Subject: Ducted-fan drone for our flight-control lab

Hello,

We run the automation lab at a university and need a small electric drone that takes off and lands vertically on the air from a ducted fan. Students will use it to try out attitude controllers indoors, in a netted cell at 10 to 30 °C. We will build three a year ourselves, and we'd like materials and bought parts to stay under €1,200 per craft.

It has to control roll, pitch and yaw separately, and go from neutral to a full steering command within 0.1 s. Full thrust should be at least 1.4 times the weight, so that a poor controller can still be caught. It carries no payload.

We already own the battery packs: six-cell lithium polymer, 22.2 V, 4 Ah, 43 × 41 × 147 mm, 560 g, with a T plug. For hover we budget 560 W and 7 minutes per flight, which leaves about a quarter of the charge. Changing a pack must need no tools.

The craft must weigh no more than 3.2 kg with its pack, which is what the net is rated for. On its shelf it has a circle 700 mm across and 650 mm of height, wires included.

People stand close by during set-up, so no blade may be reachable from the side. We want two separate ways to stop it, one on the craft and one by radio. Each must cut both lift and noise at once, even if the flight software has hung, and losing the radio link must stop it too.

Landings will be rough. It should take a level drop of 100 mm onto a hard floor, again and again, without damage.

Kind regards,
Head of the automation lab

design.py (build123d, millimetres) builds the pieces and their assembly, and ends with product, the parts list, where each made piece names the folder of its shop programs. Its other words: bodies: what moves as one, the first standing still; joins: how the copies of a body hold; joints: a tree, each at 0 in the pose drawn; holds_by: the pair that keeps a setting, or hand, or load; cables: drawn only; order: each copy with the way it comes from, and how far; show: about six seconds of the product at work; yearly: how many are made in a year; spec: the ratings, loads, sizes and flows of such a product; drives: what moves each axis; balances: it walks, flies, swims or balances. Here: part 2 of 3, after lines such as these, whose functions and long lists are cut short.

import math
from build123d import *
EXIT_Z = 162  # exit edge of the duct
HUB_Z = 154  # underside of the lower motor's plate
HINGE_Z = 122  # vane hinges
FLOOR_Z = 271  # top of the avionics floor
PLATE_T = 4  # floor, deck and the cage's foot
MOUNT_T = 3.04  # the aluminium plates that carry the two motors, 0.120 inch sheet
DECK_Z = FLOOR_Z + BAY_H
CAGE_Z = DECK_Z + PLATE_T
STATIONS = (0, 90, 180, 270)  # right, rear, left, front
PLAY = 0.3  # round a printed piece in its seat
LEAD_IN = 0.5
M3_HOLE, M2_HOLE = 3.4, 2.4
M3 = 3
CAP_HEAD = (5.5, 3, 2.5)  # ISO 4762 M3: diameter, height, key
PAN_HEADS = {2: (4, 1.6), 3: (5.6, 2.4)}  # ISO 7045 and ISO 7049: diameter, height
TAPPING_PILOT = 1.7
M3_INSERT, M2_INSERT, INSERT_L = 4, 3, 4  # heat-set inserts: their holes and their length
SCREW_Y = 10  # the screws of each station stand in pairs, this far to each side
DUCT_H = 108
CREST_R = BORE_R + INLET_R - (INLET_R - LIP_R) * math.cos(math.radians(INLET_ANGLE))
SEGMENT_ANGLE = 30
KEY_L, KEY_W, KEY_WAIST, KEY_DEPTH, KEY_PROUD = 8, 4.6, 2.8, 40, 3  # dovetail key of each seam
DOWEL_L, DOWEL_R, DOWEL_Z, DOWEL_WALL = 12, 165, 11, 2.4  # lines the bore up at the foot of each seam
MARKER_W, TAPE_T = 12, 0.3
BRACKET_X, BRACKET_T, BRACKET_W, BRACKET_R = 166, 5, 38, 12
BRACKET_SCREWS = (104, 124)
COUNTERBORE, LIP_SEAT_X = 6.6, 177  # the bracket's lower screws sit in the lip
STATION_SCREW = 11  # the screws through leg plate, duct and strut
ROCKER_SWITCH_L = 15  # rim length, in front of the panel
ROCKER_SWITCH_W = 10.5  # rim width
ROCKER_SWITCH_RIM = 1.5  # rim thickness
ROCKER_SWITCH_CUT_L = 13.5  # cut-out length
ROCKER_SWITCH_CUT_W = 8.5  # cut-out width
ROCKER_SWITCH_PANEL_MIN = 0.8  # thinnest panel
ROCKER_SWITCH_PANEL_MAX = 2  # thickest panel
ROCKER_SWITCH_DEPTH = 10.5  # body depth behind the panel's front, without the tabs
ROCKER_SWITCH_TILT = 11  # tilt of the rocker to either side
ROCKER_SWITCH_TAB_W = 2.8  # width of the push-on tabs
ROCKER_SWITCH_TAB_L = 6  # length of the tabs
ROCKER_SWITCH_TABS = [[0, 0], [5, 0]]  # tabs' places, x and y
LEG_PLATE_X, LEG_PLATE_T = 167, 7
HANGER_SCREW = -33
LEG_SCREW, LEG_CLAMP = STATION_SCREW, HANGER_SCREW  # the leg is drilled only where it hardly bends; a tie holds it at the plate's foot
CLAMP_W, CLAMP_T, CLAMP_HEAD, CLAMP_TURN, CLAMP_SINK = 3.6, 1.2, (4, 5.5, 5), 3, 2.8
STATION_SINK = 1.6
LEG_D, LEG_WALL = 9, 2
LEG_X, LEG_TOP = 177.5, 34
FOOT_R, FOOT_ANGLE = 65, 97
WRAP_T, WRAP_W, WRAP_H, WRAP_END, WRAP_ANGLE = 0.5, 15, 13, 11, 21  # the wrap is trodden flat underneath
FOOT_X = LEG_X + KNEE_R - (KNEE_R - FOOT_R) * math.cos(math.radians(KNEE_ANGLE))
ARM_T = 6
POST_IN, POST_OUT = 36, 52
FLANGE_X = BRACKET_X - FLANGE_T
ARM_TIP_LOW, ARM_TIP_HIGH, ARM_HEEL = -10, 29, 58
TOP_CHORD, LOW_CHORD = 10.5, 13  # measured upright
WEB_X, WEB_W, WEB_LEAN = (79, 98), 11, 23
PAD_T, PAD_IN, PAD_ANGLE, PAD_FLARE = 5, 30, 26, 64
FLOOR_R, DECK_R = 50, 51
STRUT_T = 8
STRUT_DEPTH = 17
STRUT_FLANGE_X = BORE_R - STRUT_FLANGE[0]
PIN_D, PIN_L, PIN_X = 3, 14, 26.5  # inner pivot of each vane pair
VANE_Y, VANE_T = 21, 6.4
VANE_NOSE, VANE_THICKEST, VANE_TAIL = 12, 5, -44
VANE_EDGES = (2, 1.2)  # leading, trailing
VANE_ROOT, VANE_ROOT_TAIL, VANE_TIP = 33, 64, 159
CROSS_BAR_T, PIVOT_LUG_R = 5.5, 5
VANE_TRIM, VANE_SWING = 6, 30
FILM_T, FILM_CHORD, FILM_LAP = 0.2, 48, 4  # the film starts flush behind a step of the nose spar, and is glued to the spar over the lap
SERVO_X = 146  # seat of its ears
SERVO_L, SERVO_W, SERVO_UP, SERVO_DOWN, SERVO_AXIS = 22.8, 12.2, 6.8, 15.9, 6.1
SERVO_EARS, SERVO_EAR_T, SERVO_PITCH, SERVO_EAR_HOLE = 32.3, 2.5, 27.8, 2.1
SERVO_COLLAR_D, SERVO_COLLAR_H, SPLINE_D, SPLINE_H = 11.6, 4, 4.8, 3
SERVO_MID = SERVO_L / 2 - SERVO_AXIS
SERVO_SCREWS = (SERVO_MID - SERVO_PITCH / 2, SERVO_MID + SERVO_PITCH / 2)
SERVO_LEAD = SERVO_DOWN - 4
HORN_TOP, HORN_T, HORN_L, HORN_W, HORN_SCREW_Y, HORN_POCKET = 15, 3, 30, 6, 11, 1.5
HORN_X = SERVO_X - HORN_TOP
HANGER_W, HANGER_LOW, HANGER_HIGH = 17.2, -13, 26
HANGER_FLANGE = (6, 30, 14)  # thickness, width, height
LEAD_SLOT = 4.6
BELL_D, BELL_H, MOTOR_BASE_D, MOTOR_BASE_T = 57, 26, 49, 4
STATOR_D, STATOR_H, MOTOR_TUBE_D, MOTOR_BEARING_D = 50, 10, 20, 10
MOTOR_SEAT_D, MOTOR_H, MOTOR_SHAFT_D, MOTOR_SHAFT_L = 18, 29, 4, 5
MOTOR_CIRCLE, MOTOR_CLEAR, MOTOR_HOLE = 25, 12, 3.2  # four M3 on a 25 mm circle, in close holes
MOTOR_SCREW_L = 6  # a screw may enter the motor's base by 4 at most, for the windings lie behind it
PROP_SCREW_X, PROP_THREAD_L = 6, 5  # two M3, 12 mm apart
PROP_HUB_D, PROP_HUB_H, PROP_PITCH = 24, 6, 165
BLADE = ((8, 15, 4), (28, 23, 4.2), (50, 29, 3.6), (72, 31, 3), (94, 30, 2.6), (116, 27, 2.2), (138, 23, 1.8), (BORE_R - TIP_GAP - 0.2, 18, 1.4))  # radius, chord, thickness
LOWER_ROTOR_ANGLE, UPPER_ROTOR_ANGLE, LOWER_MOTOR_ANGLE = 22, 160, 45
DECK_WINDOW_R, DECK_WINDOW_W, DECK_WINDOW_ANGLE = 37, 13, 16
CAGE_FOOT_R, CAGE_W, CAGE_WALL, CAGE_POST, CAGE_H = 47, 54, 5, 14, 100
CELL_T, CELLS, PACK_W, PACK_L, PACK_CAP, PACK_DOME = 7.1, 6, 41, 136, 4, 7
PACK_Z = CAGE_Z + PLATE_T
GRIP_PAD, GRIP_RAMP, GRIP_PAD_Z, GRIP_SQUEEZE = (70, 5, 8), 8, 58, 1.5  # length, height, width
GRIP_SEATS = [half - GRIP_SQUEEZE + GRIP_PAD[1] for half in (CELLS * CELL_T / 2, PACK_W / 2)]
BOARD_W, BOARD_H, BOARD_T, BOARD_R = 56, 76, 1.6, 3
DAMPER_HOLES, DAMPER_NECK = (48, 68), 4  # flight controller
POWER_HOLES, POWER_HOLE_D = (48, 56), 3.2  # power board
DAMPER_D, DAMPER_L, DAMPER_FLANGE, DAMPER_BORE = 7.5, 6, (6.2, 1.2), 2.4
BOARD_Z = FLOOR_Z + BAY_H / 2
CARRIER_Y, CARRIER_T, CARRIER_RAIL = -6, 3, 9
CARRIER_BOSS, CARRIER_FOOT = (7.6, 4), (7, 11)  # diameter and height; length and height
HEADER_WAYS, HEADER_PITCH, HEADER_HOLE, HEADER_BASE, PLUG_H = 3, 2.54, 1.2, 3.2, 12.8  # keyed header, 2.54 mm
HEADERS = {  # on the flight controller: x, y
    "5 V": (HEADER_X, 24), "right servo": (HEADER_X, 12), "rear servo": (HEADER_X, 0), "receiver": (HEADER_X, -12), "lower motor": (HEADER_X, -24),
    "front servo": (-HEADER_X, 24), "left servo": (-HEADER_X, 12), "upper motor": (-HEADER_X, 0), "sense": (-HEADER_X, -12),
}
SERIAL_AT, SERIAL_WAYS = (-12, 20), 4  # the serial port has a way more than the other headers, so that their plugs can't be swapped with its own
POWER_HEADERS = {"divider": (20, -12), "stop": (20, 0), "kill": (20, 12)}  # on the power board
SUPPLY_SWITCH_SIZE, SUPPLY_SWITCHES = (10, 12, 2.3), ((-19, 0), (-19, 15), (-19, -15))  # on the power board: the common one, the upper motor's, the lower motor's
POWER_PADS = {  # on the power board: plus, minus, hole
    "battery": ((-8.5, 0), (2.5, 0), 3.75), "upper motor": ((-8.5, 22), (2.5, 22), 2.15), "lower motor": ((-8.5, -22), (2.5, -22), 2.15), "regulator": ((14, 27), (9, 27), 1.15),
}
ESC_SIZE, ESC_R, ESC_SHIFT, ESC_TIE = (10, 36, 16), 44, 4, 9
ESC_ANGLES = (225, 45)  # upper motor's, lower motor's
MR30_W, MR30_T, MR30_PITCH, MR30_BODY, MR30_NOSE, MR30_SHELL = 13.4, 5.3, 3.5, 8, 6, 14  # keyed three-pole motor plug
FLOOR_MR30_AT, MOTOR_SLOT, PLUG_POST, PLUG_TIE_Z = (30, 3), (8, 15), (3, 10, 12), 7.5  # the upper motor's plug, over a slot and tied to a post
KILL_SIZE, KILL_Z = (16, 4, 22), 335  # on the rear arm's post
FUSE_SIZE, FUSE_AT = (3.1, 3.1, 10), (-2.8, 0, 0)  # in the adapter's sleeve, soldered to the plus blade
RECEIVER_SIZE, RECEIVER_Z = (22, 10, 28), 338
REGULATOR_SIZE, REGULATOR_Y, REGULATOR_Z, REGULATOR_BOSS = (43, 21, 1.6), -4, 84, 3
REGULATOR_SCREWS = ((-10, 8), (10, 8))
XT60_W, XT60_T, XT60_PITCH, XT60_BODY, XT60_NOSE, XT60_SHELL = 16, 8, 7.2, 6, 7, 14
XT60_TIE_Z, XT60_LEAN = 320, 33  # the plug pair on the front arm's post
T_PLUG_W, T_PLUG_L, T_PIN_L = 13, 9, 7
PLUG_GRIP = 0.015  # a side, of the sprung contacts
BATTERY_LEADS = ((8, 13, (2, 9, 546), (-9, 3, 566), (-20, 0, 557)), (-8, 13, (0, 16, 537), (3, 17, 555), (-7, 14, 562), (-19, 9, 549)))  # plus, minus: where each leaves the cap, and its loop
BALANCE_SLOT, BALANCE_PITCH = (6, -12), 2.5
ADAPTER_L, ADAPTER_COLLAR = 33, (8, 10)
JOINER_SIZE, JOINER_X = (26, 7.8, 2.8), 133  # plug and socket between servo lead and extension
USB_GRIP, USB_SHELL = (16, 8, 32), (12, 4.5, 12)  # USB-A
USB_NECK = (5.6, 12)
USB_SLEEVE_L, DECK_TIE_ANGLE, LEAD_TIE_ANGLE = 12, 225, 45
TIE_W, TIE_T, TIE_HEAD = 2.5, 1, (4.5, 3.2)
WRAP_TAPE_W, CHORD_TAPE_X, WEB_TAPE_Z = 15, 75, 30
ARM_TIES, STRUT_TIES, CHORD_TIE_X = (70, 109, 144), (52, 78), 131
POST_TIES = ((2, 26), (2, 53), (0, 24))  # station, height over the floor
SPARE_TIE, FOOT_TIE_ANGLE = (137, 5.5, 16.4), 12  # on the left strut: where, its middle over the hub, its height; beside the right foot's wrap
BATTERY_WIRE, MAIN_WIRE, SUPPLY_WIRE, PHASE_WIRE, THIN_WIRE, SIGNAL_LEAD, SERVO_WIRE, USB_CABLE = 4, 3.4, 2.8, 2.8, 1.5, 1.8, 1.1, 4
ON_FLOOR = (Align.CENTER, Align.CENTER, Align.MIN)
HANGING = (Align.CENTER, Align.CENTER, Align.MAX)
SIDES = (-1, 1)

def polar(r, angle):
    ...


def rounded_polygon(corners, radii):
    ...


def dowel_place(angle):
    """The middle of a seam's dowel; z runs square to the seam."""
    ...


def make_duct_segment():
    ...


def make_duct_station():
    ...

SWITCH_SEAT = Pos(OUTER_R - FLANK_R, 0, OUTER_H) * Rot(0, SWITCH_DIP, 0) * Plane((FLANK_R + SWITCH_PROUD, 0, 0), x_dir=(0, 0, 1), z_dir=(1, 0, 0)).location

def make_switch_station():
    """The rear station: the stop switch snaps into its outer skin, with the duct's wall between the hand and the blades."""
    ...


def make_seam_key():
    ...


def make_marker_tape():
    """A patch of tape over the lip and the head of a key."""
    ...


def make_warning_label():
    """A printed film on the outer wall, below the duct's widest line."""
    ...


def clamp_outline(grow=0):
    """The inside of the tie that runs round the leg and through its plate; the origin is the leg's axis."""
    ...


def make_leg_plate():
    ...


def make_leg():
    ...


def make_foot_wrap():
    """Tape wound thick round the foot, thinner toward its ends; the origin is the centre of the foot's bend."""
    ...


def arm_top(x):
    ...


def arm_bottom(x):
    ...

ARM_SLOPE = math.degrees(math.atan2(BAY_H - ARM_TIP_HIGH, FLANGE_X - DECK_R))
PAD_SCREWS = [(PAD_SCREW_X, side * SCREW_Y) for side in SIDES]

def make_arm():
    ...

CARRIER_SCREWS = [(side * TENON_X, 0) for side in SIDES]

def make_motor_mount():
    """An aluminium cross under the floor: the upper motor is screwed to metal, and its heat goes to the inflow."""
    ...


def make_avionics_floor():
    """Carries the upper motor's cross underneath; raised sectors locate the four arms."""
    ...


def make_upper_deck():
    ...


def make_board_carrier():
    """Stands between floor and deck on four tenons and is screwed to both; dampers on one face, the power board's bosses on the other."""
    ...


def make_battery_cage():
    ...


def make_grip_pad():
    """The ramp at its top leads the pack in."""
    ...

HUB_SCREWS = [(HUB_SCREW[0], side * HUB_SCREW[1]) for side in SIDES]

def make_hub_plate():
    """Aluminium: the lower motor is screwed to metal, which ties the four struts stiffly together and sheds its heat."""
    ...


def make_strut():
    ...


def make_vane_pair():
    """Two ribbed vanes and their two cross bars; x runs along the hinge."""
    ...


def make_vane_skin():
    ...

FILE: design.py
def make_servo_hanger():
    """The origin is the servo's axis in the seat of its ears; x points outward. One side is open: the servo slides in there with its lead on."""
    length = LEG_PLATE_X - SERVO_X
    inserts = [(side * SCREW_Y, EXIT_Z + HANGER_SCREW - HINGE_Z) for side in SIDES]
    with BuildPart() as hanger:
        with BuildSketch(Plane.YZ):
            with Locations((0, (HANGER_LOW + HANGER_HIGH) / 2)):
                RectangleRounded(HANGER_W, HANGER_HIGH - HANGER_LOW, 4)
        extrude(amount=length)
        with BuildSketch(Plane.YZ.offset(length)):
            with Locations((0, inserts[0][1])):
                RectangleRounded(*HANGER_FLANGE[1:], 4)
        extrude(amount=-HANGER_FLANGE[0])
        with BuildSketch(Plane.YZ):
            with Locations((-(SERVO_W + 0.5) / 2, SERVO_MID)):
                Rectangle(HANGER_FLANGE[1], SERVO_L + 0.5, align=(Align.MIN, Align.CENTER))
        extrude(amount=SERVO_DOWN + 0.5, mode=Mode.SUBTRACT)
        with BuildSketch(Plane.YZ):
            with Locations(*[(0, z) for z in SERVO_SCREWS]):
                Circle(TAPPING_PILOT / 2)
        extrude(amount=8, mode=Mode.SUBTRACT)
        with BuildSketch():  # the lead's way under the servo, open to the same side, under a 45 degree roof
            near, far, start = -LEAD_SLOT / 2, SERVO_W / 2, SERVO_LEAD - 1.5
            Polygon((start, near), (length, near), (length, HANGER_W), (0, HANGER_W), (0, far), (start + near - far, far), align=None)
        extrude(amount=HANGER_LOW, mode=Mode.SUBTRACT)
        with Locations((SERVO_DOWN + 0.5, 0, 0)):  # and up behind it
            Box(length, LEAD_SLOT, HANGER_HIGH, align=(Align.MIN, Align.CENTER, Align.MIN), mode=Mode.SUBTRACT)
        with BuildSketch(Plane.YZ.offset(length)):
            with Locations(*inserts):
                Circle(M3_INSERT / 2)
        extrude(amount=-HANGER_FLANGE[0], mode=Mode.SUBTRACT)
    return hanger.part


# Boards


def board_blank(pattern, hole_d, headers, pads=()):
    with BuildPart() as board:
        with BuildSketch():
            RectangleRounded(BOARD_W, BOARD_H, BOARD_R)
            with GridLocations(*pattern, 2, 2):
                Circle(hole_d / 2, mode=Mode.SUBTRACT)
            with Locations(*headers):
                with GridLocations(0, HEADER_PITCH, 1, HEADER_WAYS):
                    Circle(HEADER_HOLE / 2, mode=Mode.SUBTRACT)
            for plus, minus, hole in pads:
                with Locations(plus, minus):
                    Circle(hole / 2, mode=Mode.SUBTRACT)
        extrude(amount=BOARD_T)
    return board.part


def make_flight_controller():
    with BuildPart() as board:
        add(board_blank(DAMPER_HOLES, DAMPER_NECK, HEADERS.values()))
        with Locations(SERIAL_AT):
            with GridLocations(0, HEADER_PITCH, 1, SERIAL_WAYS):
                Hole(HEADER_HOLE / 2)
    return board.part


def make_power_board():
    """Feeds the regulator, and switches and fuses the supply of each speed controller."""
    return board_blank(POWER_HOLES, POWER_HOLE_D, POWER_HEADERS.values(), POWER_PADS.values())


def make_damper():
    """A hollow silicone ball with a neck and a flange at each end, which button into the carrier and the board."""
    neck, flange, waist = DAMPER_NECK / 2, DAMPER_FLANGE[0] / 2, DAMPER_L / 2
    groove, end = waist + BOARD_T, waist + BOARD_T + DAMPER_FLANGE[1]
    with BuildPart() as damper:
        with BuildSketch(Plane.XZ):
            with BuildLine():
                for side in SIDES:
                    Polyline([(r, side * z) for r, z in ((flange, waist), (neck, waist), (neck, groove), (flange, groove), (neck, end), (DAMPER_BORE / 2, end), (DAMPER_BORE / 2, waist - 1))])
                ThreePointArc((flange, -waist), (DAMPER_D / 2, 0), (flange, waist))
                ThreePointArc((DAMPER_BORE / 2, 1 - waist), (DAMPER_D / 2 - 0.7, 0), (DAMPER_BORE / 2, waist - 1))
            make_face()
        revolve(axis=Axis.Z)
    return damper.part


# Bought drives

BELL_LOW = MOTOR_BASE_T + 0.5
MOTOR_SCREWS = [polar(MOTOR_CIRCLE / 2, angle) for angle in STATIONS]
PROP_SCREWS = [(side * PROP_SCREW_X, 0) for side in SIDES]


def make_motor_base():
    with BuildPart() as base:
        with BuildSketch():
            Circle(MOTOR_BASE_D / 2)
            with PolarLocations(MOTOR_BASE_D / 2, 4, 45):
                Circle(8.5, mode=Mode.SUBTRACT)
            with Locations(*MOTOR_SCREWS):
                Circle(M3 / 2, mode=Mode.SUBTRACT)
        extrude(amount=MOTOR_BASE_T)
        Cylinder(MOTOR_TUBE_D / 2, BELL_H - 3, align=ON_FLOOR)  # holds the two ball bearings
        Cylinder(MOTOR_BEARING_D / 2 + 0.1, BELL_H, align=ON_FLOOR, mode=Mode.SUBTRACT)
    return base.part


def make_motor_stator():
    with BuildPart() as stator:
        with Locations((0, 0, (MOTOR_BASE_T + BELL_H - 2) / 2)):
            Cylinder(STATOR_D / 2, STATOR_H)
            Cylinder(STATOR_D / 2 - 1, BELL_H - MOTOR_BASE_T - 5)  # coil ends
            Cylinder(MOTOR_TUBE_D / 2, BELL_H, mode=Mode.SUBTRACT)
            with PolarLocations(STATOR_D / 2 - 4, 12):
                Box(15, 2, BELL_H, mode=Mode.SUBTRACT)
    return stator.part


def make_motor_bell():
    with BuildPart() as bell:
        with BuildSketch(Plane.XY.offset(BELL_LOW)):
            Circle(BELL_D / 2)
            Circle(STATOR_D / 2 + 0.25, mode=Mode.SUBTRACT)  # steel ring with its magnets
        extrude(amount=BELL_H - BELL_LOW)
        with BuildSketch(Plane.XY.offset(BELL_H)):
            Circle(BELL_D / 2)
            with PolarLocations((MOTOR_SEAT_D + STATOR_D) / 4 + 0.5, 6, 30):
                RectangleRounded(13, 10, 3, mode=Mode.SUBTRACT)  # air windows
        extrude(amount=-2.5)
        chamfer(bell.faces().sort_by(Axis.Z)[-1].outer_wire().edges(), 1.5)
        with Locations((0, 0, BELL_H)):
            Cylinder(MOTOR_SEAT_D / 2, MOTOR_H - BELL_H, align=ON_FLOOR)
            Cylinder(MOTOR_BEARING_D / 2, BELL_H - 0.5, align=HANGING)  # shaft in its bearings
        with Locations((0, 0, MOTOR_H)):
            Cylinder(MOTOR_SHAFT_D / 2, MOTOR_SHAFT_L, align=ON_FLOOR)
            with Locations(*PROP_SCREWS):
                Cylinder(M3 / 2, PROP_THREAD_L, align=HANGING, mode=Mode.SUBTRACT)
        chamfer(bell.edges().group_by(Axis.Z)[-1], LEAD_IN)
    return bell.part


def aerofoil(chord, thickness):
    """A cambered section with its round nose toward +x."""
    with BuildSketch() as section:
        with BuildLine():
            nose, tail = (chord / 2, 0), (-chord / 2, -0.2 * thickness)
            Spline(nose, (0.15 * chord, 0.6 * thickness), tail, tangents=((0, 1), (-1, -0.3)), tangent_scalars=(0.5, 1))
            Spline(nose, (0.15 * chord, -0.4 * thickness), tail, tangents=((0, -1), (-1, 0)), tangent_scalars=(0.4, 1))
        make_face()
    return section.sketch


def make_lower_propeller():
    """Two blades, which lift when they turn anticlockwise seen from above."""
    with BuildPart() as blade:
        for radius, chord, thickness in BLADE:
            with BuildSketch(Plane.YZ.offset(radius)):
                twist = min(0.7 * (radius - BLADE[0][0]), math.degrees(math.atan2(PROP_PITCH, math.tau * radius)))  # it runs out into the hub
                add(aerofoil(chord, thickness), rotation=twist)
        loft()
    with BuildPart() as prop:
        Cylinder(PROP_HUB_D / 2, PROP_HUB_H)
        with PolarLocations(0, 2):
            add(blade.part)
        Cylinder(MOTOR_SHAFT_D / 2 + 0.05, DUCT_H, mode=Mode.SUBTRACT)
        with Locations(*PROP_SCREWS):
            Cylinder(M3_HOLE / 2, DUCT_H, mode=Mode.SUBTRACT)
    return prop.part


def make_upper_propeller():
    with BuildPart() as prop:
        add(mirror(make_lower_propeller(), Plane.XZ, mode=Mode.PRIVATE))
    return prop.part


def make_servo_case():
    with BuildPart() as case:
        with BuildSketch(Plane.XY.offset(-SERVO_DOWN)):
            with Locations((-SERVO_MID, 0)):
                RectangleRounded(SERVO_L, SERVO_W, 0.6)
        extrude(amount=SERVO_DOWN + SERVO_UP)
        with BuildSketch():
            with Locations((-SERVO_MID, 0)):
                RectangleRounded(SERVO_EARS, SERVO_W, 1)
            with Locations(*[(-z, 0) for z in SERVO_SCREWS]):
                Circle(SERVO_EAR_HOLE / 2, mode=Mode.SUBTRACT)
        extrude(amount=SERVO_EAR_T)
        with BuildSketch(Plane.XY.offset(SERVO_UP)):  # covers of the last two gears
            Circle(SERVO_COLLAR_D / 2)
            with Locations((-6.6, 0)):
                Circle(2.8)
        extrude(amount=SERVO_COLLAR_H)
        with Locations((0, 0, SERVO_UP + SERVO_COLLAR_H)):
            Hole(SPLINE_D / 2 + 0.05, 5)
    return case.part


def make_servo_output():
    with BuildPart() as output:
        with Locations((0, 0, SERVO_UP + SERVO_COLLAR_H + SPLINE_H)):
            Cylinder(SPLINE_D / 2, SPLINE_H + 4.9, align=HANGING)
    return output.part


def make_servo_horn():
    with BuildPart() as horn:
        with BuildSketch(Plane.XY.offset(HORN_TOP)):
            SlotOverall(HORN_L, HORN_W, rotation=90)
            with Locations(*[(0, side * HORN_SCREW_Y) for side in SIDES]):
                Circle(TAPPING_PILOT / 2, mode=Mode.SUBTRACT)
        extrude(amount=-HORN_T)
        with Locations((0, 0, HORN_TOP)):
            Cylinder(SPLINE_D / 2 + 1.2, HORN_T + 0.7, align=HANGING)
            Cylinder(1.8, 1, align=ON_FLOOR)  # head of the horn's screw
        with Locations((0, 0, SERVO_UP + SERVO_COLLAR_H + SPLINE_H)):
            Cylinder(SPLINE_D / 2, SPLINE_H, align=HANGING, mode=Mode.SUBTRACT)
    return horn.part


# Bought electrics


def soft_block(size, radius, align=ON_FLOOR):
    with BuildPart() as block:
        Box(*size, align=align)
        fillet(block.edges(), radius)
    return block.part


def make_battery():
    with BuildPart() as pack:
        with BuildSketch():
            with GridLocations(CELL_T, 0, CELLS, 1):
                RectangleRounded(CELL_T, PACK_W, 1.2)
        extrude(amount=PACK_L)
    return pack.part


def make_battery_cap():
    """The wrapped end of the pack, over its tabs."""
    with BuildPart() as cap:
        with BuildSketch():
            RectangleRounded(CELLS * CELL_T, PACK_W, 2)
        extrude(amount=PACK_CAP)
        with BuildSketch(Plane.XY.offset(PACK_CAP)):
            RectangleRounded(CELLS * CELL_T, PACK_W, 2)
        with BuildSketch(Plane.XY.offset(PACK_CAP + PACK_DOME)):
            RectangleRounded(CELLS * CELL_T - 14, PACK_W - 8, 6)
        loft()
        with Locations(*[route[:2] for route in BATTERY_LEADS]):
            Cylinder(BATTERY_WIRE / 2, PACK_CAP + PACK_DOME, align=ON_FLOOR, mode=Mode.SUBTRACT)
        with Locations(BALANCE_SLOT):
            Box(9, 2.4, PACK_CAP + PACK_DOME, align=ON_FLOOR, mode=Mode.SUBTRACT)
    return cap.part


def make_battery_lead(pole):
    """The pack's stiff 12 AWG lead, from its tab up through the cap and over to its plug."""
    x, y, *loop = BATTERY_LEADS[pole]
    tab, end = Vector(x, y, PACK_Z + PACK_L), (T_PLUG * Pos(SIDES[pole] * 3.2, 0, -T_PLUG_L)).position
    with BuildPart() as wire:
        with BuildLine() as path:
            riser = Line(tab, tab + (0, 0, PACK_CAP + PACK_DOME))
            Spline(riser @ 1, *loop, end, tangents=(riser % 1, Plane(T_PLUG).z_dir))
        with BuildSketch(Plane(tab)):
            Circle(BATTERY_WIRE / 2)
        sweep(path=path.wire())
    return wire.part


def make_speed_controller():
    return soft_block(ESC_SIZE, 2)


def make_receiver():
    return soft_block(RECEIVER_SIZE, 1.5, Align.CENTER)


def make_kill_switch():
    return soft_block(KILL_SIZE, 1, Align.CENTER)


def make_supply_switch():
    return soft_block(SUPPLY_SWITCH_SIZE, 0.3)


def make_rocker_switch_housing():
    with BuildPart() as housing:
        with Locations((0, 0, ROCKER_SWITCH_RIM / 2)):
            Box(ROCKER_SWITCH_L, ROCKER_SWITCH_W, ROCKER_SWITCH_RIM)
        fillet(housing.edges().filter_by(Axis.Z), 1)
        chamfer(housing.faces().sort_by(Axis.Z)[-1].edges(), 0.5)
        with Locations((0, 0, -ROCKER_SWITCH_DEPTH / 2)):
            Box(ROCKER_SWITCH_CUT_L - 0.3, ROCKER_SWITCH_CUT_W - 0.3, ROCKER_SWITCH_DEPTH)
        with BuildSketch(Plane.XZ):  # snap wedges at both ends; their slopes take every panel thickness
            end = ROCKER_SWITCH_CUT_L / 2 - 0.2
            Polygon((end, -ROCKER_SWITCH_PANEL_MIN), (end + 0.75, -ROCKER_SWITCH_PANEL_MAX - 0.4), (end, -ROCKER_SWITCH_DEPTH * 0.65), align=None)
            mirror(about=Plane.YZ)
        extrude(amount=ROCKER_SWITCH_CUT_W * 0.22, both=True)
        with Locations((0, 0, -2.5 - ROCKER_SWITCH_L / 10)):  # well for the rocker
            Box(ROCKER_SWITCH_CUT_L - 2.3, ROCKER_SWITCH_CUT_W - 1.7, ROCKER_SWITCH_L, align=(Align.CENTER, Align.CENTER, Align.MIN), mode=Mode.SUBTRACT)
        with Locations(Location((0, 0, ROCKER_SWITCH_RIM / 2), (90, 0, 0))):
            Cylinder(0.65, ROCKER_SWITCH_CUT_W - 0.8, mode=Mode.SUBTRACT)  # the rocker's pivots snap in here
        with Locations(*[(x, y, -ROCKER_SWITCH_DEPTH - ROCKER_SWITCH_TAB_L / 2) for x, y in ROCKER_SWITCH_TABS]):
            Box(0.8, ROCKER_SWITCH_TAB_W, ROCKER_SWITCH_TAB_L)
        with Locations(*[Location((x, y, -ROCKER_SWITCH_DEPTH - ROCKER_SWITCH_TAB_L * 0.6), (0, 90, 0)) for x, y in ROCKER_SWITCH_TABS]):
            Cylinder(ROCKER_SWITCH_TAB_W / 7, 2, mode=Mode.SUBTRACT)
    return housing.part


def make_rocker_switch_rocker():
    r, slope = ROCKER_SWITCH_CUT_L / 2 - 1.3, math.tan(math.radians(ROCKER_SWITCH_TILT))
    top = ROCKER_SWITCH_RIM / 2 + 0.3  # height of the V's bottom above the pivot
    with BuildPart() as level:
        with BuildSketch(Plane.XZ):
            Circle(r)
            Polygon((0, top), (r, top + r * slope), (r, -2), (-r, -2), (-r, top + r * slope), align=None, mode=Mode.INTERSECT)
        extrude(amount=ROCKER_SWITCH_CUT_W / 2 - 1, both=True)
        with Locations(Location((0, 0, 0), (90, 0, 0))):
            Cylinder(0.6, ROCKER_SWITCH_CUT_W - 0.9)
        with BuildSketch(Plane(Location((0.55 * r, 0, top + 0.55 * r * slope), (0, -ROCKER_SWITCH_TILT, 0)))):
            Rectangle(r * 0.4, 0.6)  # I: on
        extrude(amount=-0.2, mode=Mode.SUBTRACT)
        with BuildSketch(Plane(Location((-0.55 * r, 0, top + 0.55 * r * slope), (0, ROCKER_SWITCH_TILT, 0)))):
            Circle(r * 0.2)  # O: off
            Circle(r * 0.2 - 0.5, mode=Mode.SUBTRACT)
        extrude(amount=-0.2, mode=Mode.SUBTRACT)
    with BuildPart() as rocker:
        with Locations(Location((0, 0, ROCKER_SWITCH_RIM / 2), (0, -ROCKER_SWITCH_TILT, 0))):
            add(level.part)
    return rocker.part


REGULATOR_TERMINAL = (7, 10, 10)


def make_regulator_board():
    length, width, thickness = REGULATOR_SIZE
    with BuildPart() as board:
        with BuildSketch():
            RectangleRounded(length, width, 1)
            with Locations(*REGULATOR_SCREWS):
                Circle(M2_HOLE / 2, mode=Mode.SUBTRACT)
        extrude(amount=thickness)
        terminals = [(side * (length - REGULATOR_TERMINAL[0]) / 2, -3, thickness) for side in SIDES]
        with Locations(*terminals):
            Box(*REGULATOR_TERMINAL, align=ON_FLOOR)
            with Locations(*[(0, side * 2.5, REGULATOR_TERMINAL[2]) for side in SIDES]):
                Cylinder(1.7, 3, mode=Mode.SUBTRACT)  # wells of the terminal screws
        with Locations((0, 7.5, thickness)):
            Box(9.5, 4.5, 10, align=ON_FLOOR)  # trimmer
    return board.part


def make_regulator_parts():
    """Choke between two capacitors."""
    with BuildPart() as parts:
        with Locations((0, -3, REGULATOR_SIZE[2])):
            Box(12, 12, 7, align=ON_FLOOR)
            with Locations(*[(side * 9.8, 0) for side in SIDES]):
                Cylinder(4, 10, align=ON_FLOOR)
    return parts.part


def make_header(ways=HEADER_WAYS):
    with BuildPart() as header:
        Box(5.8, ways * HEADER_PITCH, HEADER_BASE, align=ON_FLOOR)
        with Locations((2.5, 0, 0)):
            Box(0.8, (ways - 1) * HEADER_PITCH, 11, align=ON_FLOOR)  # the wall that keys the plug
        with Locations((0, 0, -BOARD_T - 1.5)):
            with GridLocations(0, HEADER_PITCH, 1, ways):
                Cylinder(0.5, 14, align=ON_FLOOR)
    return header.part


def make_header_plug(ways=HEADER_WAYS):
    with BuildPart() as plug:
        Box(4.2, ways * HEADER_PITCH + 0.4, PLUG_H, align=ON_FLOOR)
        with GridLocations(0, HEADER_PITCH, 1, ways):
            Cylinder(0.5, 9, align=ON_FLOOR, mode=Mode.SUBTRACT)
    return plug.part


def xt60_outline(inset=0):
    w, t = XT60_W / 2 - inset, XT60_T / 2 - inset
    with BuildSketch() as outline:
        Polygon((-w, -t), (w - 2.5, -t), (w, 2.5 - t), (w, t - 2.5), (w - 2.5, t), (-w, t), align=None)
    return outline.sketch


def make_xt60_socket():
    with BuildPart() as socket:
        extrude(xt60_outline(), amount=-XT60_BODY)
        extrude(xt60_outline(1 - PLUG_GRIP), amount=XT60_NOSE)
    return socket.part


def make_xt60_plug():
    with BuildPart() as plug:
        extrude(xt60_outline(), amount=XT60_SHELL)
        extrude(xt60_outline(1), amount=XT60_NOSE, mode=Mode.SUBTRACT)
    return plug.part


def mr30_outline(inset=0):
    """One end is round, which keys it."""
    w, t = MR30_W / 2 - inset, MR30_T / 2 - inset
    return rounded_polygon([(-w, -t), (w, -t), (w, t), (-w, t)], (0, t - 0.2, t - 0.2, 0))


def make_motor_socket():
    with BuildPart() as socket:
        extrude(mr30_outline(), amount=-MR30_BODY)
        extrude(mr30_outline(0.8 - PLUG_GRIP), amount=MR30_NOSE)
    return socket.part


def make_motor_plug():
    with BuildPart() as plug:
        extrude(mr30_outline(), amount=MR30_SHELL)
        extrude(mr30_outline(0.8), amount=MR30_NOSE, mode=Mode.SUBTRACT)
    return plug.part


def t_blades(grip=0):
    with BuildSketch() as blades:
        with Locations((-3, 0)):
            Rectangle(4, 1.5 + 2 * grip)
        with Locations((3.5, 0)):
            Rectangle(1.5 + 2 * grip, 4)
    return blades.sketch


def make_battery_plug():
    with BuildPart() as socket:
        add(soft_block((T_PLUG_W, XT60_T, T_PLUG_L), 0.8, HANGING))
        extrude(t_blades(), amount=-T_PIN_L, mode=Mode.SUBTRACT)
    return socket.part


def make_adapter_plug():
    with BuildPart() as plug:
        add(soft_block((T_PLUG_W, XT60_T, T_PLUG_L), 0.8))
        extrude(t_blades(PLUG_GRIP), amount=-T_PIN_L)
    return plug.part


def make_adapter_sleeve():
    with BuildPart() as sleeve:
        with BuildSketch():
            SlotOverall(T_PLUG_W - 1, XT60_T - 2)
        extrude(amount=ADAPTER_L)
        with Locations(FUSE_AT):
            Box(*FUSE_SIZE, align=ON_FLOOR, mode=Mode.SUBTRACT)
    return sleeve.part


def make_main_fuse():
    with BuildPart() as fuse:
        Box(*FUSE_SIZE, align=ON_FLOOR)
    return fuse.part


def make_adapter_collar():
    with BuildPart() as collar:
        with BuildSketch():
            add(xt60_outline(0.3))
            SlotOverall(T_PLUG_W - 1, XT60_T - 2, mode=Mode.SUBTRACT)
        extrude(amount=ADAPTER_COLLAR[1])
    return collar.part


def make_balance_plug():
    """JST XH, seven ways."""
    with BuildPart() as plug:
        Box(18, 4, 7.5, align=ON_FLOOR)
        Box(20, 5.5, 1, align=ON_FLOOR)
        with Locations((0, 0, 7.5)):
            with GridLocations(BALANCE_PITCH, 0, CELLS + 1, 1):
                Box(1, 1, 8, mode=Mode.SUBTRACT)
    return plug.part


def make_servo_joiner():
    with BuildPart() as joiner:
        Box(*JOINER_SIZE, align=ON_FLOOR)
        chamfer(joiner.edges().filter_by(Axis.X).group_by(Axis.Z)[-1], 0.6)
    return joiner.part


def make_usb_grip():
    with BuildPart() as grip:
        add(soft_block(USB_GRIP, 2, HANGING))
        with Locations((0, 0, -USB_GRIP[2])):
            Cylinder(USB_NECK[0] / 2, USB_NECK[1], align=HANGING)
    return grip.part


def make_usb_sleeve():
    """Where the cable's jacket ends."""
    return soft_block((USB_CABLE + 1, USB_CABLE + 1, USB_SLEEVE_L), 2)


def make_usb_shell():
    with BuildPart() as shell:
        Box(*USB_SHELL, align=ON_FLOOR)
        with Locations((0, 1, 3)):
            Box(USB_SHELL[0] - 0.6, 1.9, USB_SHELL[2], align=ON_FLOOR, mode=Mode.SUBTRACT)
        with Locations(*[(side * 2.8, USB_SHELL[1] / 2, 6) for side in SIDES]):
            Box(2.3, 2, 2.3, mode=Mode.SUBTRACT)
    return shell.part


# Fasteners, ties and tape


def pan_screw(d, length):
    head_d, head_h = PAN_HEADS[d]
    with BuildPart() as screw:
        Cylinder(head_d / 2, head_h, align=ON_FLOOR)
        fillet(screw.edges().group_by(Axis.Z)[-1], head_h / 2)
        with Locations((0, 0, head_h)):
            Box(d, d / 4, head_h, mode=Mode.SUBTRACT)
            Box(d / 4, d, head_h, mode=Mode.SUBTRACT)
        Cylinder(d / 2, length, align=HANGING)
    return screw.part


def cap_screw(length):
    head_d, head_h, key = CAP_HEAD
    with BuildPart() as screw:
        Cylinder(head_d / 2, head_h, align=ON_FLOOR)
        with BuildSketch(Plane.XY.offset(head_h)):
            RegularPolygon(key / 2, 6, major_radius=False)
        extrude(amount=-head_h / 2, mode=Mode.SUBTRACT)
        Cylinder(M3 / 2, length, align=HANGING)
    return screw.part


def bush(outside, bore, length, align):
    with BuildPart() as part:
        Cylinder(outside / 2, length, align=align)
        Cylinder(bore / 2, length, align=align, mode=Mode.SUBTRACT)
    return part.part


def dowel_pin(length):
    with BuildPart() as pin:
        Cylinder(PIN_D / 2, length, align=ON_FLOOR)
        chamfer(pin.edges().filter_by(GeomType.CIRCLE), 0.3)
    return pin.part

def band(wide, high, thickness, width, head=False):
    """Tape or a cable tie, drawn tight round a bundle that runs along z."""
    with BuildPart() as loop:
        with BuildSketch():
            RectangleRounded(wide + 2 * thickness, high + 2 * thickness, thickness)
            Rectangle(wide, high, mode=Mode.SUBTRACT)
        extrude(amount=width / 2, both=True)
        if head:
            with Locations((wide / 2, 0, 0)):
                Box(TIE_HEAD[1], TIE_HEAD[0], TIE_HEAD[0], align=(Align.MIN, Align.CENTER, Align.CENTER))
    return loop.part


def cable_tie(wide, high):
    return band(wide, high, TIE_T, TIE_W, head=True)


def make_leg_clamp():
    with BuildPart() as loop:
        with BuildSketch():
            add(clamp_outline(CLAMP_T))
            add(clamp_outline(), mode=Mode.SUBTRACT)
        extrude(amount=CLAMP_W / 2, both=True)
        with Locations((LEG_D / 2, 0, 0)):
            Box(*CLAMP_HEAD, align=(Align.MIN, Align.CENTER, Align.CENTER))
    return loop.part


def make_foot_tie():
    with BuildPart() as loop:
        add(bush(LEG_D + 2 * TIE_T, LEG_D + 0.04, TIE_W, Align.CENTER))
        with Locations((LEG_D / 2 + TIE_T / 2, 0, 0)):
            Box(TIE_HEAD[1], TIE_HEAD[0], TIE_HEAD[0], align=(Align.MIN, Align.CENTER, Align.CENTER))
    return loop.part


def pair_tie(half, depth, back_half, back_depth):
    """A cable tie round a plug, which is centred on the origin, and the narrower bar behind it."""
    side = [(half, -depth / 2), (half, depth / 2), (back_half, depth / 2 + back_depth)]
    corners = [*side, *[(-x, y) for x, y in reversed(side)]]
    with BuildPart() as loop:
        with BuildSketch():
            Polygon(*corners, align=None)
            offset(amount=TIE_T)
            Polygon(*corners, align=None, mode=Mode.SUBTRACT)
        extrude(amount=TIE_W / 2, both=True)
        with Locations((-half - TIE_T * 0.8, 0, 0)):
            Box(TIE_HEAD[1], TIE_HEAD[0], TIE_HEAD[0], align=(Align.MAX, Align.CENTER, Align.CENTER))
    return loop.part


def make_xt60_tie():
    """Round the leaning plug and the post behind it."""
    half = (XT60_T / 2 + TIE_W / 2 * math.sin(math.radians(XT60_LEAN))) / math.cos(math.radians(XT60_LEAN))
    return pair_tie(half, XT60_W, ARM_T / 2, POST_OUT - POST_IN)


def make_coil_tie():
    """Holds the USB plug's neck to the last turn of its cable, so that it can't drop into the rotors."""
    neck = USB_NECK[0]
    with BuildPart() as loop:
        with BuildSketch():
            with Locations((0, -USB_CABLE / 2)):
                SlotOverall(neck + USB_CABLE + 2 * TIE_T, neck + 2 * TIE_T, rotation=90)
                SlotOverall(neck + USB_CABLE, neck, rotation=90, mode=Mode.SUBTRACT)
        extrude(amount=TIE_W / 2, both=True)
        with Locations((neck / 2 + TIE_T / 2, -USB_CABLE / 2, 0)):
            Box(TIE_HEAD[1], TIE_HEAD[0], TIE_HEAD[0], align=(Align.MIN, Align.CENTER, Align.CENTER))
    return loop.part


# Places


def frame(origin, z_dir, x_dir):
    z = Vector(z_dir).normalized()
    return Plane(origin, x_dir=Vector(x_dir) - z * z.dot(Vector(x_dir)), z_dir=z).location


def outward(x, y, z):
    return frame((x, y, z), (1, 0, 0), (0, 1, 0))


def inward(x, y, z):
    return frame((x, y, z), (-1, 0, 0), (0, 1, 0))


def downward(x, y, z):
    return frame((x, y, z), (0, 0, -1), (1, 0, 0))


def at_stations(*places):
    return [Rot(0, 0, angle) * place for angle in STATIONS for place in places]


def along_top_chord(x, lift=0):
    """On the arm's upper edge: z runs outward along it, y stands square on it."""
    return frame((x, 0, FLOOR_Z + arm_top(x)), (polar(1, -ARM_SLOPE)[0], 0, polar(1, -ARM_SLOPE)[1]), (0, 1, 0)) * Pos(0, lift, 0)


def film_place(vane, side):
    flank = VANE_T / 2 - FILM_T
    slope = math.degrees(math.atan2(flank - VANE_EDGES[1] / 2, VANE_THICKEST - VANE_TAIL))
    return Pos(VANE_ROOT, vane * VANE_Y + side * flank, VANE_THICKEST) * Rot(90 - side * slope, 0, 0) * Pos(0, 0, -FILM_T * (side > 0))


DUCT = Pos(0, 0, EXIT_Z)
SEAMS = [SEGMENT_ANGLE / 2 + SEGMENT_ANGLE * k for k in range(360 // SEGMENT_ANGLE)]
SEGMENTS = [angle + SEGMENT_ANGLE * k for angle in STATIONS for k in (1, 2)]
MARKERS = [angle + side * SEGMENT_ANGLE / 2 for angle in STATIONS for side in SIDES]
HUB_TOP, MOUNT_Z = HUB_Z + MOUNT_T, FLOOR_Z - PLATE_T - MOUNT_T
LOWER_MOTOR = Pos(0, 0, HUB_TOP) * Rot(0, 0, LOWER_MOTOR_ANGLE)
UPPER_MOTOR = downward(0, 0, MOUNT_Z)
LOWER_BELL = Pos(0, 0, HUB_TOP) * Rot(0, 0, LOWER_ROTOR_ANGLE)
UPPER_BELL = Rot(0, 0, UPPER_ROTOR_ANGLE) * UPPER_MOTOR
VANES = Pos(0, 0, HINGE_Z) * Rot(VANE_TRIM, 0, 0)
SERVO_ON_HINGE = frame((SERVO_X, 0, 0), (-1, 0, 0), (0, 0, -1))
SERVO = Pos(0, 0, HINGE_Z) * SERVO_ON_HINGE
CARRIER = frame((0, CARRIER_Y + CARRIER_T / 2, BOARD_Z), (0, -1, 0), (1, 0, 0))
FLIGHT_BOARD = CARRIER * Pos(0, 0, CARRIER_T + DAMPER_L)
POWER_BOARD = frame((0, CARRIER_Y + CARRIER_T / 2 + CARRIER_BOSS[1], BOARD_Z), (0, 1, 0), (-1, 0, 0))
POWER_SCREWS = GridLocations(*POWER_HOLES, 2, 2).locations
CARRIER_ENDS = [*[downward(x, y, FLOOR_Z) for x, y in CARRIER_SCREWS], *[Pos(x, y, DECK_Z) for x, y in CARRIER_SCREWS]]
SOCKETS = {name: board * Pos(x, y, BOARD_T) for board, headers in ((FLIGHT_BOARD, HEADERS), (POWER_BOARD, POWER_HEADERS)) for name, (x, y) in headers.items()}
SERIAL_PORT = FLIGHT_BOARD * Pos(*SERIAL_AT, BOARD_T)
ESCS = [Rot(0, 0, angle) * Pos(ESC_R, 0, FLOOR_Z + PAD_T) for angle in ESC_ANGLES]
RECEIVER = Pos(POST_IN + RECEIVER_SIZE[0] / 2, -(ARM_T + RECEIVER_SIZE[1]) / 2, RECEIVER_Z)
KILL_SWITCH = Rot(0, 0, STATIONS[1]) * Pos((POST_IN + POST_OUT) / 2, -(ARM_T + KILL_SIZE[1]) / 2, KILL_Z)
STOP_SWITCH = Rot(0, 0, STATIONS[1]) * DUCT * SWITCH_SEAT
REGULATOR = outward(CAGE_W / 2 + REGULATOR_BOSS, REGULATOR_Y, CAGE_Z + REGULATOR_Z)
T_PLUG = frame((-27, 2, 522), (-13, -17, -65), (0, 1, 0))
MAIN_XT60 = T_PLUG * Pos(0, 0, T_PLUG_L + ADAPTER_L + XT60_BODY)
XT60_TIES = [Rot(0, 0, angle - ESC_ANGLES[0]) * Pos(0, -POST_OUT - XT60_W / 2, XT60_TIE_Z) for angle in ESC_ANGLES]
ESC_XT60S = [tie * Rot(0, -XT60_LEAN, 0) * Rot(0, 0, 90) * Pos(0, 0, -9.5) for tie in XT60_TIES]
FLOOR_MR30 = Rot(0, 0, ESC_ANGLES[0]) * frame((*FLOOR_MR30_AT, FLOOR_Z + MR30_SHELL), (0, 0, -1), (0, 1, 0))
ARM_MR30 = frame((ARM_TIES[1], (ARM_T + MR30_T) / 2, FLOOR_Z + arm_bottom(ARM_TIES[1]) + LOW_CHORD / 2), (FLANGE_X - ARM_HEEL, 0, ARM_TIP_LOW), (0, 0, 1)) * Pos(0, 0, MR30_BODY / 2)
STRUT_MR30 = frame((STRUT_TIES[1] - MR30_BODY / 2, 0, HUB_TOP + MR30_T / 2), (-1, 0, 0), (0, 1, 0))
MR30S = (FLOOR_MR30, ARM_MR30, STRUT_MR30)
BALANCE_PLUG = frame((39, -3, 546), (4, 2, 6), (0.1, 1, -0.45))
USB_PLUG = frame((64, -19, 357), (6, -4, -38), (0.3, 1, 0))
USB_SLEEVE = Pos(*polar(DECK_WINDOW_R - 1, DECK_TIE_ANGLE), DECK_Z - 5)
DECK_RIM = DECK_R - DECK_WINDOW_R - DECK_WINDOW_W / 2
COIL_TIE = USB_PLUG * Pos(0, 0, TIE_W - USB_GRIP[2] - USB_NECK[1])
CHORD_DEPTH = TOP_CHORD * math.cos(math.radians(ARM_SLOPE))
WEB_TAPE = frame((WEB_X[0] + WEB_W / 2 + 8.3, 0, FLOOR_Z + WEB_TAPE_Z), (polar(1, 90 - WEB_LEAN)[0], 0, polar(1, 90 - WEB_LEAN)[1]), (0, 1, 0))

if __name__ == "__main__":
    station, segment, key, dowel, marker = make_duct_station(), make_duct_segment(), make_seam_key(), dowel_pin(DOWEL_L), make_marker_tape()
    arm, strut, leg_plate, leg, leg_clamp, wrap = make_arm(), make_strut(), make_leg_plate(), make_leg(), make_leg_clamp(), make_foot_wrap()
    vanes, skin, hanger, pin = make_vane_pair(), make_vane_skin(), make_servo_hanger(), dowel_pin(PIN_L)
    servo, output, horn = make_servo_case(), make_servo_output(), make_servo_horn()
    motor, stator, bell, esc = make_motor_base(), make_motor_stator(), make_motor_bell(), make_speed_controller()
    header, plug, joiner, grip_pad = make_header(), make_header_plug(), make_servo_joiner(), make_grip_pad()
    m3 = {length: pan_screw(3, length) for length in (6, 8, 12, 20)}
    m2_screw, tapping_screw, damper = pan_screw(2, 14), pan_screw(2, 8), make_damper()
    motor_screw, prop_screw = cap_screw(MOTOR_SCREW_L), cap_screw(10)
    insert, m2_insert = bush(M3_INSERT, M3, INSERT_L, HANGING), bush(M2_INSERT, 2, INSERT_L, HANGING)
    motor_socket, motor_plug, xt60_socket, xt60_plug = make_motor_socket(), make_motor_plug(), make_xt60_socket(), make_xt60_plug()
    chord_tape = band(ARM_T, CHORD_DEPTH + SIGNAL_LEAD + 0.2, TAPE_T, WRAP_TAPE_W)
    joiner_tape = band(JOINER_SIZE[1], CHORD_DEPTH + JOINER_SIZE[2], TAPE_T, WRAP_TAPE_W)
    web_tape = band(ARM_T, WEB_W + 1.6, TAPE_T, WRAP_TAPE_W - 3)
    arm_tie, post_tie = cable_tie(ARM_T + PHASE_WIRE + 0.2, LOW_CHORD + 0.3), cable_tie(ARM_T, POST_OUT - POST_IN)
    strut_bundle = STRUT_DEPTH + MOUNT_T + PHASE_WIRE + 0.4
    stop_tie = cable_tie(ARM_T + SIGNAL_LEAD + 0.2, LOW_CHORD + 0.3)
    chord_tie = pair_tie(JOINER_SIZE[1] / 2, JOINER_SIZE[2], ARM_T / 2, CHORD_DEPTH + 0.6)
    esc_tie = cable_tie(ESC_SIZE[0] + 1, ESC_SIZE[2] + PAD_T + PLATE_T)
    bracket_screws = [(side * SCREW_Y, EXIT_Z + z) for z in BRACKET_SCREWS for side in SIDES]
    station_screws = [(side * SCREW_Y, EXIT_Z + STATION_SCREW) for side in SIDES]
    hanger_screws = [(side * SCREW_Y, EXIT_Z + HANGER_SCREW) for side in SIDES]
    deck_bundle, lead_bundle = 2 * PLATE_T + USB_CABLE + 1.6, DECK_RIM + 2 * MAIN_WIRE + 0.4
    rim_aslant = PLATE_T * math.sqrt(2) + TIE_W  # the main leads' tie crosses the rim at 45 degrees
    plate_face = LEG_PLATE_X + LEG_PLATE_T
    assembly = Compound(children=[
        *[Rot(0, 0, angle) * DUCT * station for angle in STATIONS if angle != STATIONS[1]],  # Duct station
        Rot(0, 0, STATIONS[1]) * DUCT * make_switch_station(),  # Switch station-1
        *[Rot(0, 0, angle) * DUCT * segment for angle in SEGMENTS],  # Duct segment
        *[Rot(0, 0, angle) * DUCT * Pos(CREST_R, 0, DUCT_H - KEY_DEPTH) * key for angle in SEAMS],  # Seam key
        *[DUCT * dowel_place(angle) * Pos(0, 0, -DOWEL_L / 2) * dowel for angle in SEAMS],  # Seam dowel
        STOP_SWITCH * make_rocker_switch_housing(),  # Stop switch-1
        STOP_SWITCH * make_rocker_switch_rocker(),  # Stop switch rocker-1
        *[Rot(0, 0, angle) * DUCT * marker for angle in MARKERS],  # Marker tape
        *[Rot(0, 0, angle) * DUCT * make_warning_label() for angle in SEGMENTS[::2]],  # Warning label
        Pos(0, 0, HUB_Z) * make_hub_plate(),  # Hub plate-1
        *[place * strut for place in at_stations(Pos(0, 0, HUB_Z))],  # Strut
        *[place * pin for place in at_stations(outward(PIN_X, 0, HINGE_Z))],  # Pivot pin
        *[place * m3[8] for place in at_stations(*[Pos(x, y, HUB_TOP) for x, y in HUB_SCREWS])],  # Hub screw, nylon patch
        *[place * insert for place in at_stations(*[Pos(x, y, HUB_Z) for x, y in HUB_SCREWS])],  # Hub insert
        *[place * leg_plate for place in at_stations(Pos(LEG_PLATE_X, 0, EXIT_Z))],  # Leg plate
        *[place * m3[20] for place in at_stations(*[outward(plate_face - STATION_SINK, y, z) for y, z in station_screws])],  # Station screw, nylon patch
        *[place * insert for place in at_stations(*[inward(STRUT_FLANGE_X, y, z) for y, z in station_screws])],  # Station insert
        *[place * leg for place in at_stations(Pos(LEG_X, 0, EXIT_Z + LEG_TOP))],  # Leg
        *[place * m2_screw for place in at_stations(outward(LEG_X + LEG_D / 2, 0, EXIT_Z + LEG_SCREW))],  # Leg screw, nylon patch
        *[place * m2_insert for place in at_stations(inward(LEG_PLATE_X, 0, EXIT_Z + LEG_SCREW))],  # Leg insert
        *[place * leg_clamp for place in at_stations(Pos(LEG_X, 0, EXIT_Z + LEG_CLAMP))],  # Leg tie
        Pos(FOOT_X, 0, FOOT_R + LEG_D / 2 + WRAP_T) * Rot(0, -FOOT_TIE_ANGLE, 0) * outward(0, 0, -FOOT_R) * make_foot_tie(),  # Foot tie-1
        *[Rot(0, 0, angle) * Pos(FOOT_X, 0, FOOT_R + LEG_D / 2 + WRAP_T) * wrap for angle in STATIONS[::2]],  # Foot wrap
        *[place * hanger for place in at_stations(Pos(SERVO_X, 0, HINGE_Z))],  # Servo hanger
        *[place * insert for place in at_stations(*[outward(LEG_PLATE_X, y, z) for y, z in hanger_screws])],  # Hanger insert
        *[place * m3[12] for place in at_stations(*[outward(plate_face, y, z) for y, z in hanger_screws])],  # Hanger screw, nylon patch
        *[place * servo for place in at_stations(SERVO)],  # Servo
        *[place * output for place in at_stations(VANES * SERVO_ON_HINGE)],  # Servo output
        *[place * horn for place in at_stations(VANES * SERVO_ON_HINGE)],  # Servo horn
        *[place * tapping_screw for place in at_stations(*[inward(SERVO_X - SERVO_EAR_T, 0, HINGE_Z + z) for z in SERVO_SCREWS])],  # Servo screw
        *[place * vanes for place in at_stations(VANES)],  # Vane pair
        *[place * skin for place in at_stations(*[VANES * film_place(vane, side) for vane in SIDES for side in SIDES])],  # Vane skin
        *[place * tapping_screw for place in at_stations(*[VANES * inward(HORN_X + HORN_POCKET - CROSS_BAR_T, side * HORN_SCREW_Y, 0) for side in SIDES])],  # Horn screw
        *[place * motor for place in (LOWER_MOTOR, UPPER_MOTOR)],  # Motor base
        *[place * stator for place in (LOWER_MOTOR, UPPER_MOTOR)],  # Motor stator
        *[place * bell for place in (LOWER_BELL, UPPER_BELL)],  # Motor bell
        *[place * downward(x, y, -MOUNT_T) * motor_screw for place in (LOWER_MOTOR, UPPER_MOTOR) for x, y in MOTOR_SCREWS],  # Motor screw, nylon patch
        LOWER_BELL * Pos(0, 0, MOTOR_H + PROP_HUB_H / 2) * make_lower_propeller(),  # Lower propeller-1
        UPPER_BELL * downward(0, 0, MOTOR_H + PROP_HUB_H / 2) * make_upper_propeller(),  # Upper propeller-1
        *[place * Pos(x, y, MOTOR_H + PROP_HUB_H) * prop_screw for place in (LOWER_BELL, UPPER_BELL) for x, y in PROP_SCREWS],  # Propeller screw, nylon patch
        Pos(0, 0, FLOOR_Z) * make_avionics_floor(),  # Avionics floor-1
        *[place * arm for place in at_stations(Pos(0, 0, FLOOR_Z))],  # Arm
        Pos(0, 0, MOUNT_Z) * make_motor_mount(),  # Motor mount-1
        *[place * m3[12] for place in at_stations(*[downward(x, y, MOUNT_Z) for x, y in PAD_SCREWS])],  # Floor screw, nylon patch
        *[place * insert for place in at_stations(*[downward(x, y, FLOOR_Z) for x, y in PAD_SCREWS])],  # Floor insert
        *[place * m3[20] for place in at_stations(*[outward(LIP_SEAT_X, y, z) for y, z in bracket_screws[:2]])],  # Lip screw, nylon patch
        *[place * m3[12] for place in at_stations(*[outward(BRACKET_X + BRACKET_T, y, z) for y, z in bracket_screws[2:]])],  # Bracket screw, nylon patch
        *[place * insert for place in at_stations(*[inward(FLANGE_X, y, z) for y, z in bracket_screws])],  # Bracket insert
        Pos(0, 0, DECK_Z) * make_upper_deck(),  # Upper deck-1
        Pos(0, 0, CAGE_Z) * make_battery_cage(),  # Battery cage-1
        *[place * m3[12] for place in at_stations(*[Pos(x, y, PACK_Z) for x, y in PAD_SCREWS])],  # Deck screw, nylon patch
        *[place * insert for place in at_stations(*[Pos(x, y, DECK_Z) for x, y in PAD_SCREWS])],  # Deck insert
        *[Rot(0, 0, angle) * frame((seat, GRIP_PAD[2] / 2, CAGE_Z + GRIP_PAD_Z), (0, -1, 0), (0, 0, 1)) * grip_pad for angle, seat in zip(STATIONS, 2 * GRIP_SEATS)],  # Grip pad
        Pos(0, 0, PACK_Z) * make_battery(),  # Battery-1
        Pos(0, 0, PACK_Z + PACK_L) * make_battery_cap(),  # Battery cap-1
        CARRIER * make_board_carrier(),  # Board carrier-1
        FLIGHT_BOARD * make_flight_controller(),  # Flight controller-1
        POWER_BOARD * make_power_board(),  # Power board-1
        *[POWER_BOARD * Pos(x, y, BOARD_T) * make_supply_switch() for x, y in SUPPLY_SWITCHES],  # Supply switch
        *[place * insert for place in CARRIER_ENDS],  # Carrier insert
        *[place * Pos(0, 0, PLATE_T) * m3[8] for place in CARRIER_ENDS],  # Carrier screw, nylon patch
        *[FLIGHT_BOARD * Pos(0, 0, -DAMPER_L / 2) * hole * damper for hole in GridLocations(*DAMPER_HOLES, 2, 2).locations],  # Board damper
        *[POWER_BOARD * hole * insert for hole in POWER_SCREWS],  # Board insert
        *[POWER_BOARD * Pos(0, 0, BOARD_T) * hole * m3[6] for hole in POWER_SCREWS],  # Board screw, nylon patch
        *[place * header for place in SOCKETS.values()],  # Header
        *[place * Pos(0, 0, HEADER_BASE) * plug for place in SOCKETS.values()],  # Header plug
        SERIAL_PORT * make_header(SERIAL_WAYS),  # Serial header-1
        SERIAL_PORT * Pos(0, 0, HEADER_BASE) * make_header_plug(SERIAL_WAYS),  # Serial plug-1
        *[place * Pos(0, ESC_SHIFT, 0) * esc for place in ESCS],  # Speed controller
        RECEIVER * make_receiver(),  # Receiver-1
        KILL_SWITCH * make_kill_switch(),  # Kill switch-1
        REGULATOR * make_regulator_board(),  # Regulator-1
        REGULATOR * make_regulator_parts(),  # Regulator parts-1
        *[REGULATOR * Pos(x, y, REGULATOR_SIZE[2]) * tapping_screw for x, y in REGULATOR_SCREWS],  # Regulator screw
        make_battery_lead(0),  # Battery plus lead-1
        make_battery_lead(1),  # Battery minus lead-1
        T_PLUG * make_battery_plug(),  # Battery plug-1
        T_PLUG * make_adapter_plug(),  # Adapter plug-1
        T_PLUG * Pos(0, 0, T_PLUG_L) * make_adapter_sleeve(),  # Adapter sleeve-1
        T_PLUG * Pos(0, 0, T_PLUG_L) * Pos(FUSE_AT) * make_main_fuse(),  # Main fuse-1
        T_PLUG * Pos(0, 0, T_PLUG_L + ADAPTER_COLLAR[0]) * make_adapter_collar(),  # Adapter collar-1
        MAIN_XT60 * xt60_socket,  # Adapter socket-1
        *[place * xt60_socket for place in ESC_XT60S],  # XT60 socket
        *[place * xt60_plug for place in (MAIN_XT60, *ESC_XT60S)],  # XT60 plug
        *[place * motor_socket for place in MR30S],  # Motor socket
        *[place * motor_plug for place in MR30S],  # Motor plug
        BALANCE_PLUG * make_balance_plug(),  # Balance plug-1
        USB_PLUG * make_usb_grip(),  # USB plug-1
        USB_PLUG * make_usb_shell(),  # USB plug shell-1
        USB_SLEEVE * make_usb_sleeve(),  # USB cable sleeve-1
        *[place * joiner for place in at_stations(Pos(JOINER_X, 0, FLOOR_Z + arm_top(JOINER_X)) * Rot(0, ARM_SLOPE, 0))],  # Servo plug
        *[place * chord_tape for place in at_stations(along_top_chord(CHORD_TAPE_X + 4, (SIGNAL_LEAD + 0.2 - CHORD_DEPTH) / 2))],  # Chord tape
        *[place * joiner_tape for place in at_stations(along_top_chord(JOINER_X + 8, (JOINER_SIZE[2] - CHORD_DEPTH) / 2))],  # Plug tape
        *[place * web_tape for place in at_stations(WEB_TAPE)],  # Web tape
        *[outward(x, PHASE_WIRE / 2 + 0.1, FLOOR_Z + arm_bottom(x) + LOW_CHORD / 2) * arm_tie for x in ARM_TIES[::2]],  # Arm tie
        ARM_MR30 * Pos(0, ARM_T / 2, -MR30_BODY / 2) * Rot(0, 0, -90) * cable_tie(ARM_T + MR30_T, MR30_W),  # Phase tie-1
        FLOOR_MR30 * Pos(0, 0, MR30_SHELL - PLUG_TIE_Z) * Rot(0, 180, 0) * pair_tie(MR30_W / 2, MR30_T, PLUG_POST[1] / 2, PLUG_POST[0]),  # Floor tie-1
        *[frame((*polar((POST_IN + POST_OUT) / 2, STATIONS[k]), FLOOR_Z + z), (0, 0, 1), (0, 1, 0)) * post_tie for k, z in POST_TIES],  # Post tie
        *[place * chord_tie for place in at_stations(along_top_chord(CHORD_TIE_X, JOINER_SIZE[2] / 2) * Rot(0, 0, 180))],  # Chord tie
        *[Rot(0, 0, STATIONS[1]) * outward(x, SIGNAL_LEAD / 2 + 0.1, FLOOR_Z + arm_bottom(x) + LOW_CHORD / 2) * stop_tie for x in ARM_TIES[::2]],  # Stop lead tie
        outward(STRUT_TIES[0], 0, HUB_Z - STRUT_DEPTH + strut_bundle / 2) * cable_tie(3 * PHASE_WIRE + 0.4, strut_bundle),  # Strut tie-1
        inward(STRUT_TIES[1], 0, HUB_TOP + MR30_T / 2) * pair_tie(MR30_W / 2, MR30_T, STRUT_T / 2, STRUT_DEPTH + MOUNT_T),  # Socket tie-1
        inward(-SPARE_TIE[0], 0, HUB_Z + SPARE_TIE[1]) * Rot(0, 0, 180) * cable_tie(STRUT_T + PLAY, SPARE_TIE[2]),  # Spare tie-1
        *[place * frame((0.5, ESC_TIE, (ESC_SIZE[2] - PAD_T - PLATE_T) / 2), (0, 1, 0), (1, 0, 0)) * esc_tie for place in ESCS],  # Controller tie
        RECEIVER * frame((0, ARM_T / 2, 0), (0, 0, 1), (0, 1, 0)) * cable_tie(RECEIVER_SIZE[1] + ARM_T, RECEIVER_SIZE[0]),  # Receiver tie-1
        KILL_SWITCH * frame((0, ARM_T / 2, 0), (0, 0, 1), (0, 1, 0)) * cable_tie(KILL_SIZE[1] + ARM_T, KILL_SIZE[0]),  # Kill switch tie-1
        Rot(0, 0, DECK_TIE_ANGLE) * frame((DECK_R - DECK_RIM / 2 - 0.02, 0, DECK_Z + deck_bundle / 2), (0, -1, 0), (0, 0, 1)) * cable_tie(deck_bundle, DECK_RIM + 0.04),  # Deck tie-1
        Rot(0, 0, LEAD_TIE_ANGLE) * frame((DECK_R - lead_bundle / 2, 0, DECK_Z + PLATE_T / 2), (0, 1, 1), (1, 0, 0)) * cable_tie(lead_bundle, rim_aslant),  # Lead tie-1
        COIL_TIE * make_coil_tie(),  # Coil tie-1
        *[place * make_xt60_tie() for place in XT60_TIES],  # Plug tie
    ])

# Wiring

WIRE_COLOURS = {"red": "#d8321e", "black": "#141414", "brown": "#6e3c1e", "orange": "#e08a1e", "dark red": "#8c3a46", "white": "#dcdcd4"}


def on(place, x=0, y=0, z=0):
    return (place * Pos(x, y, z)).position
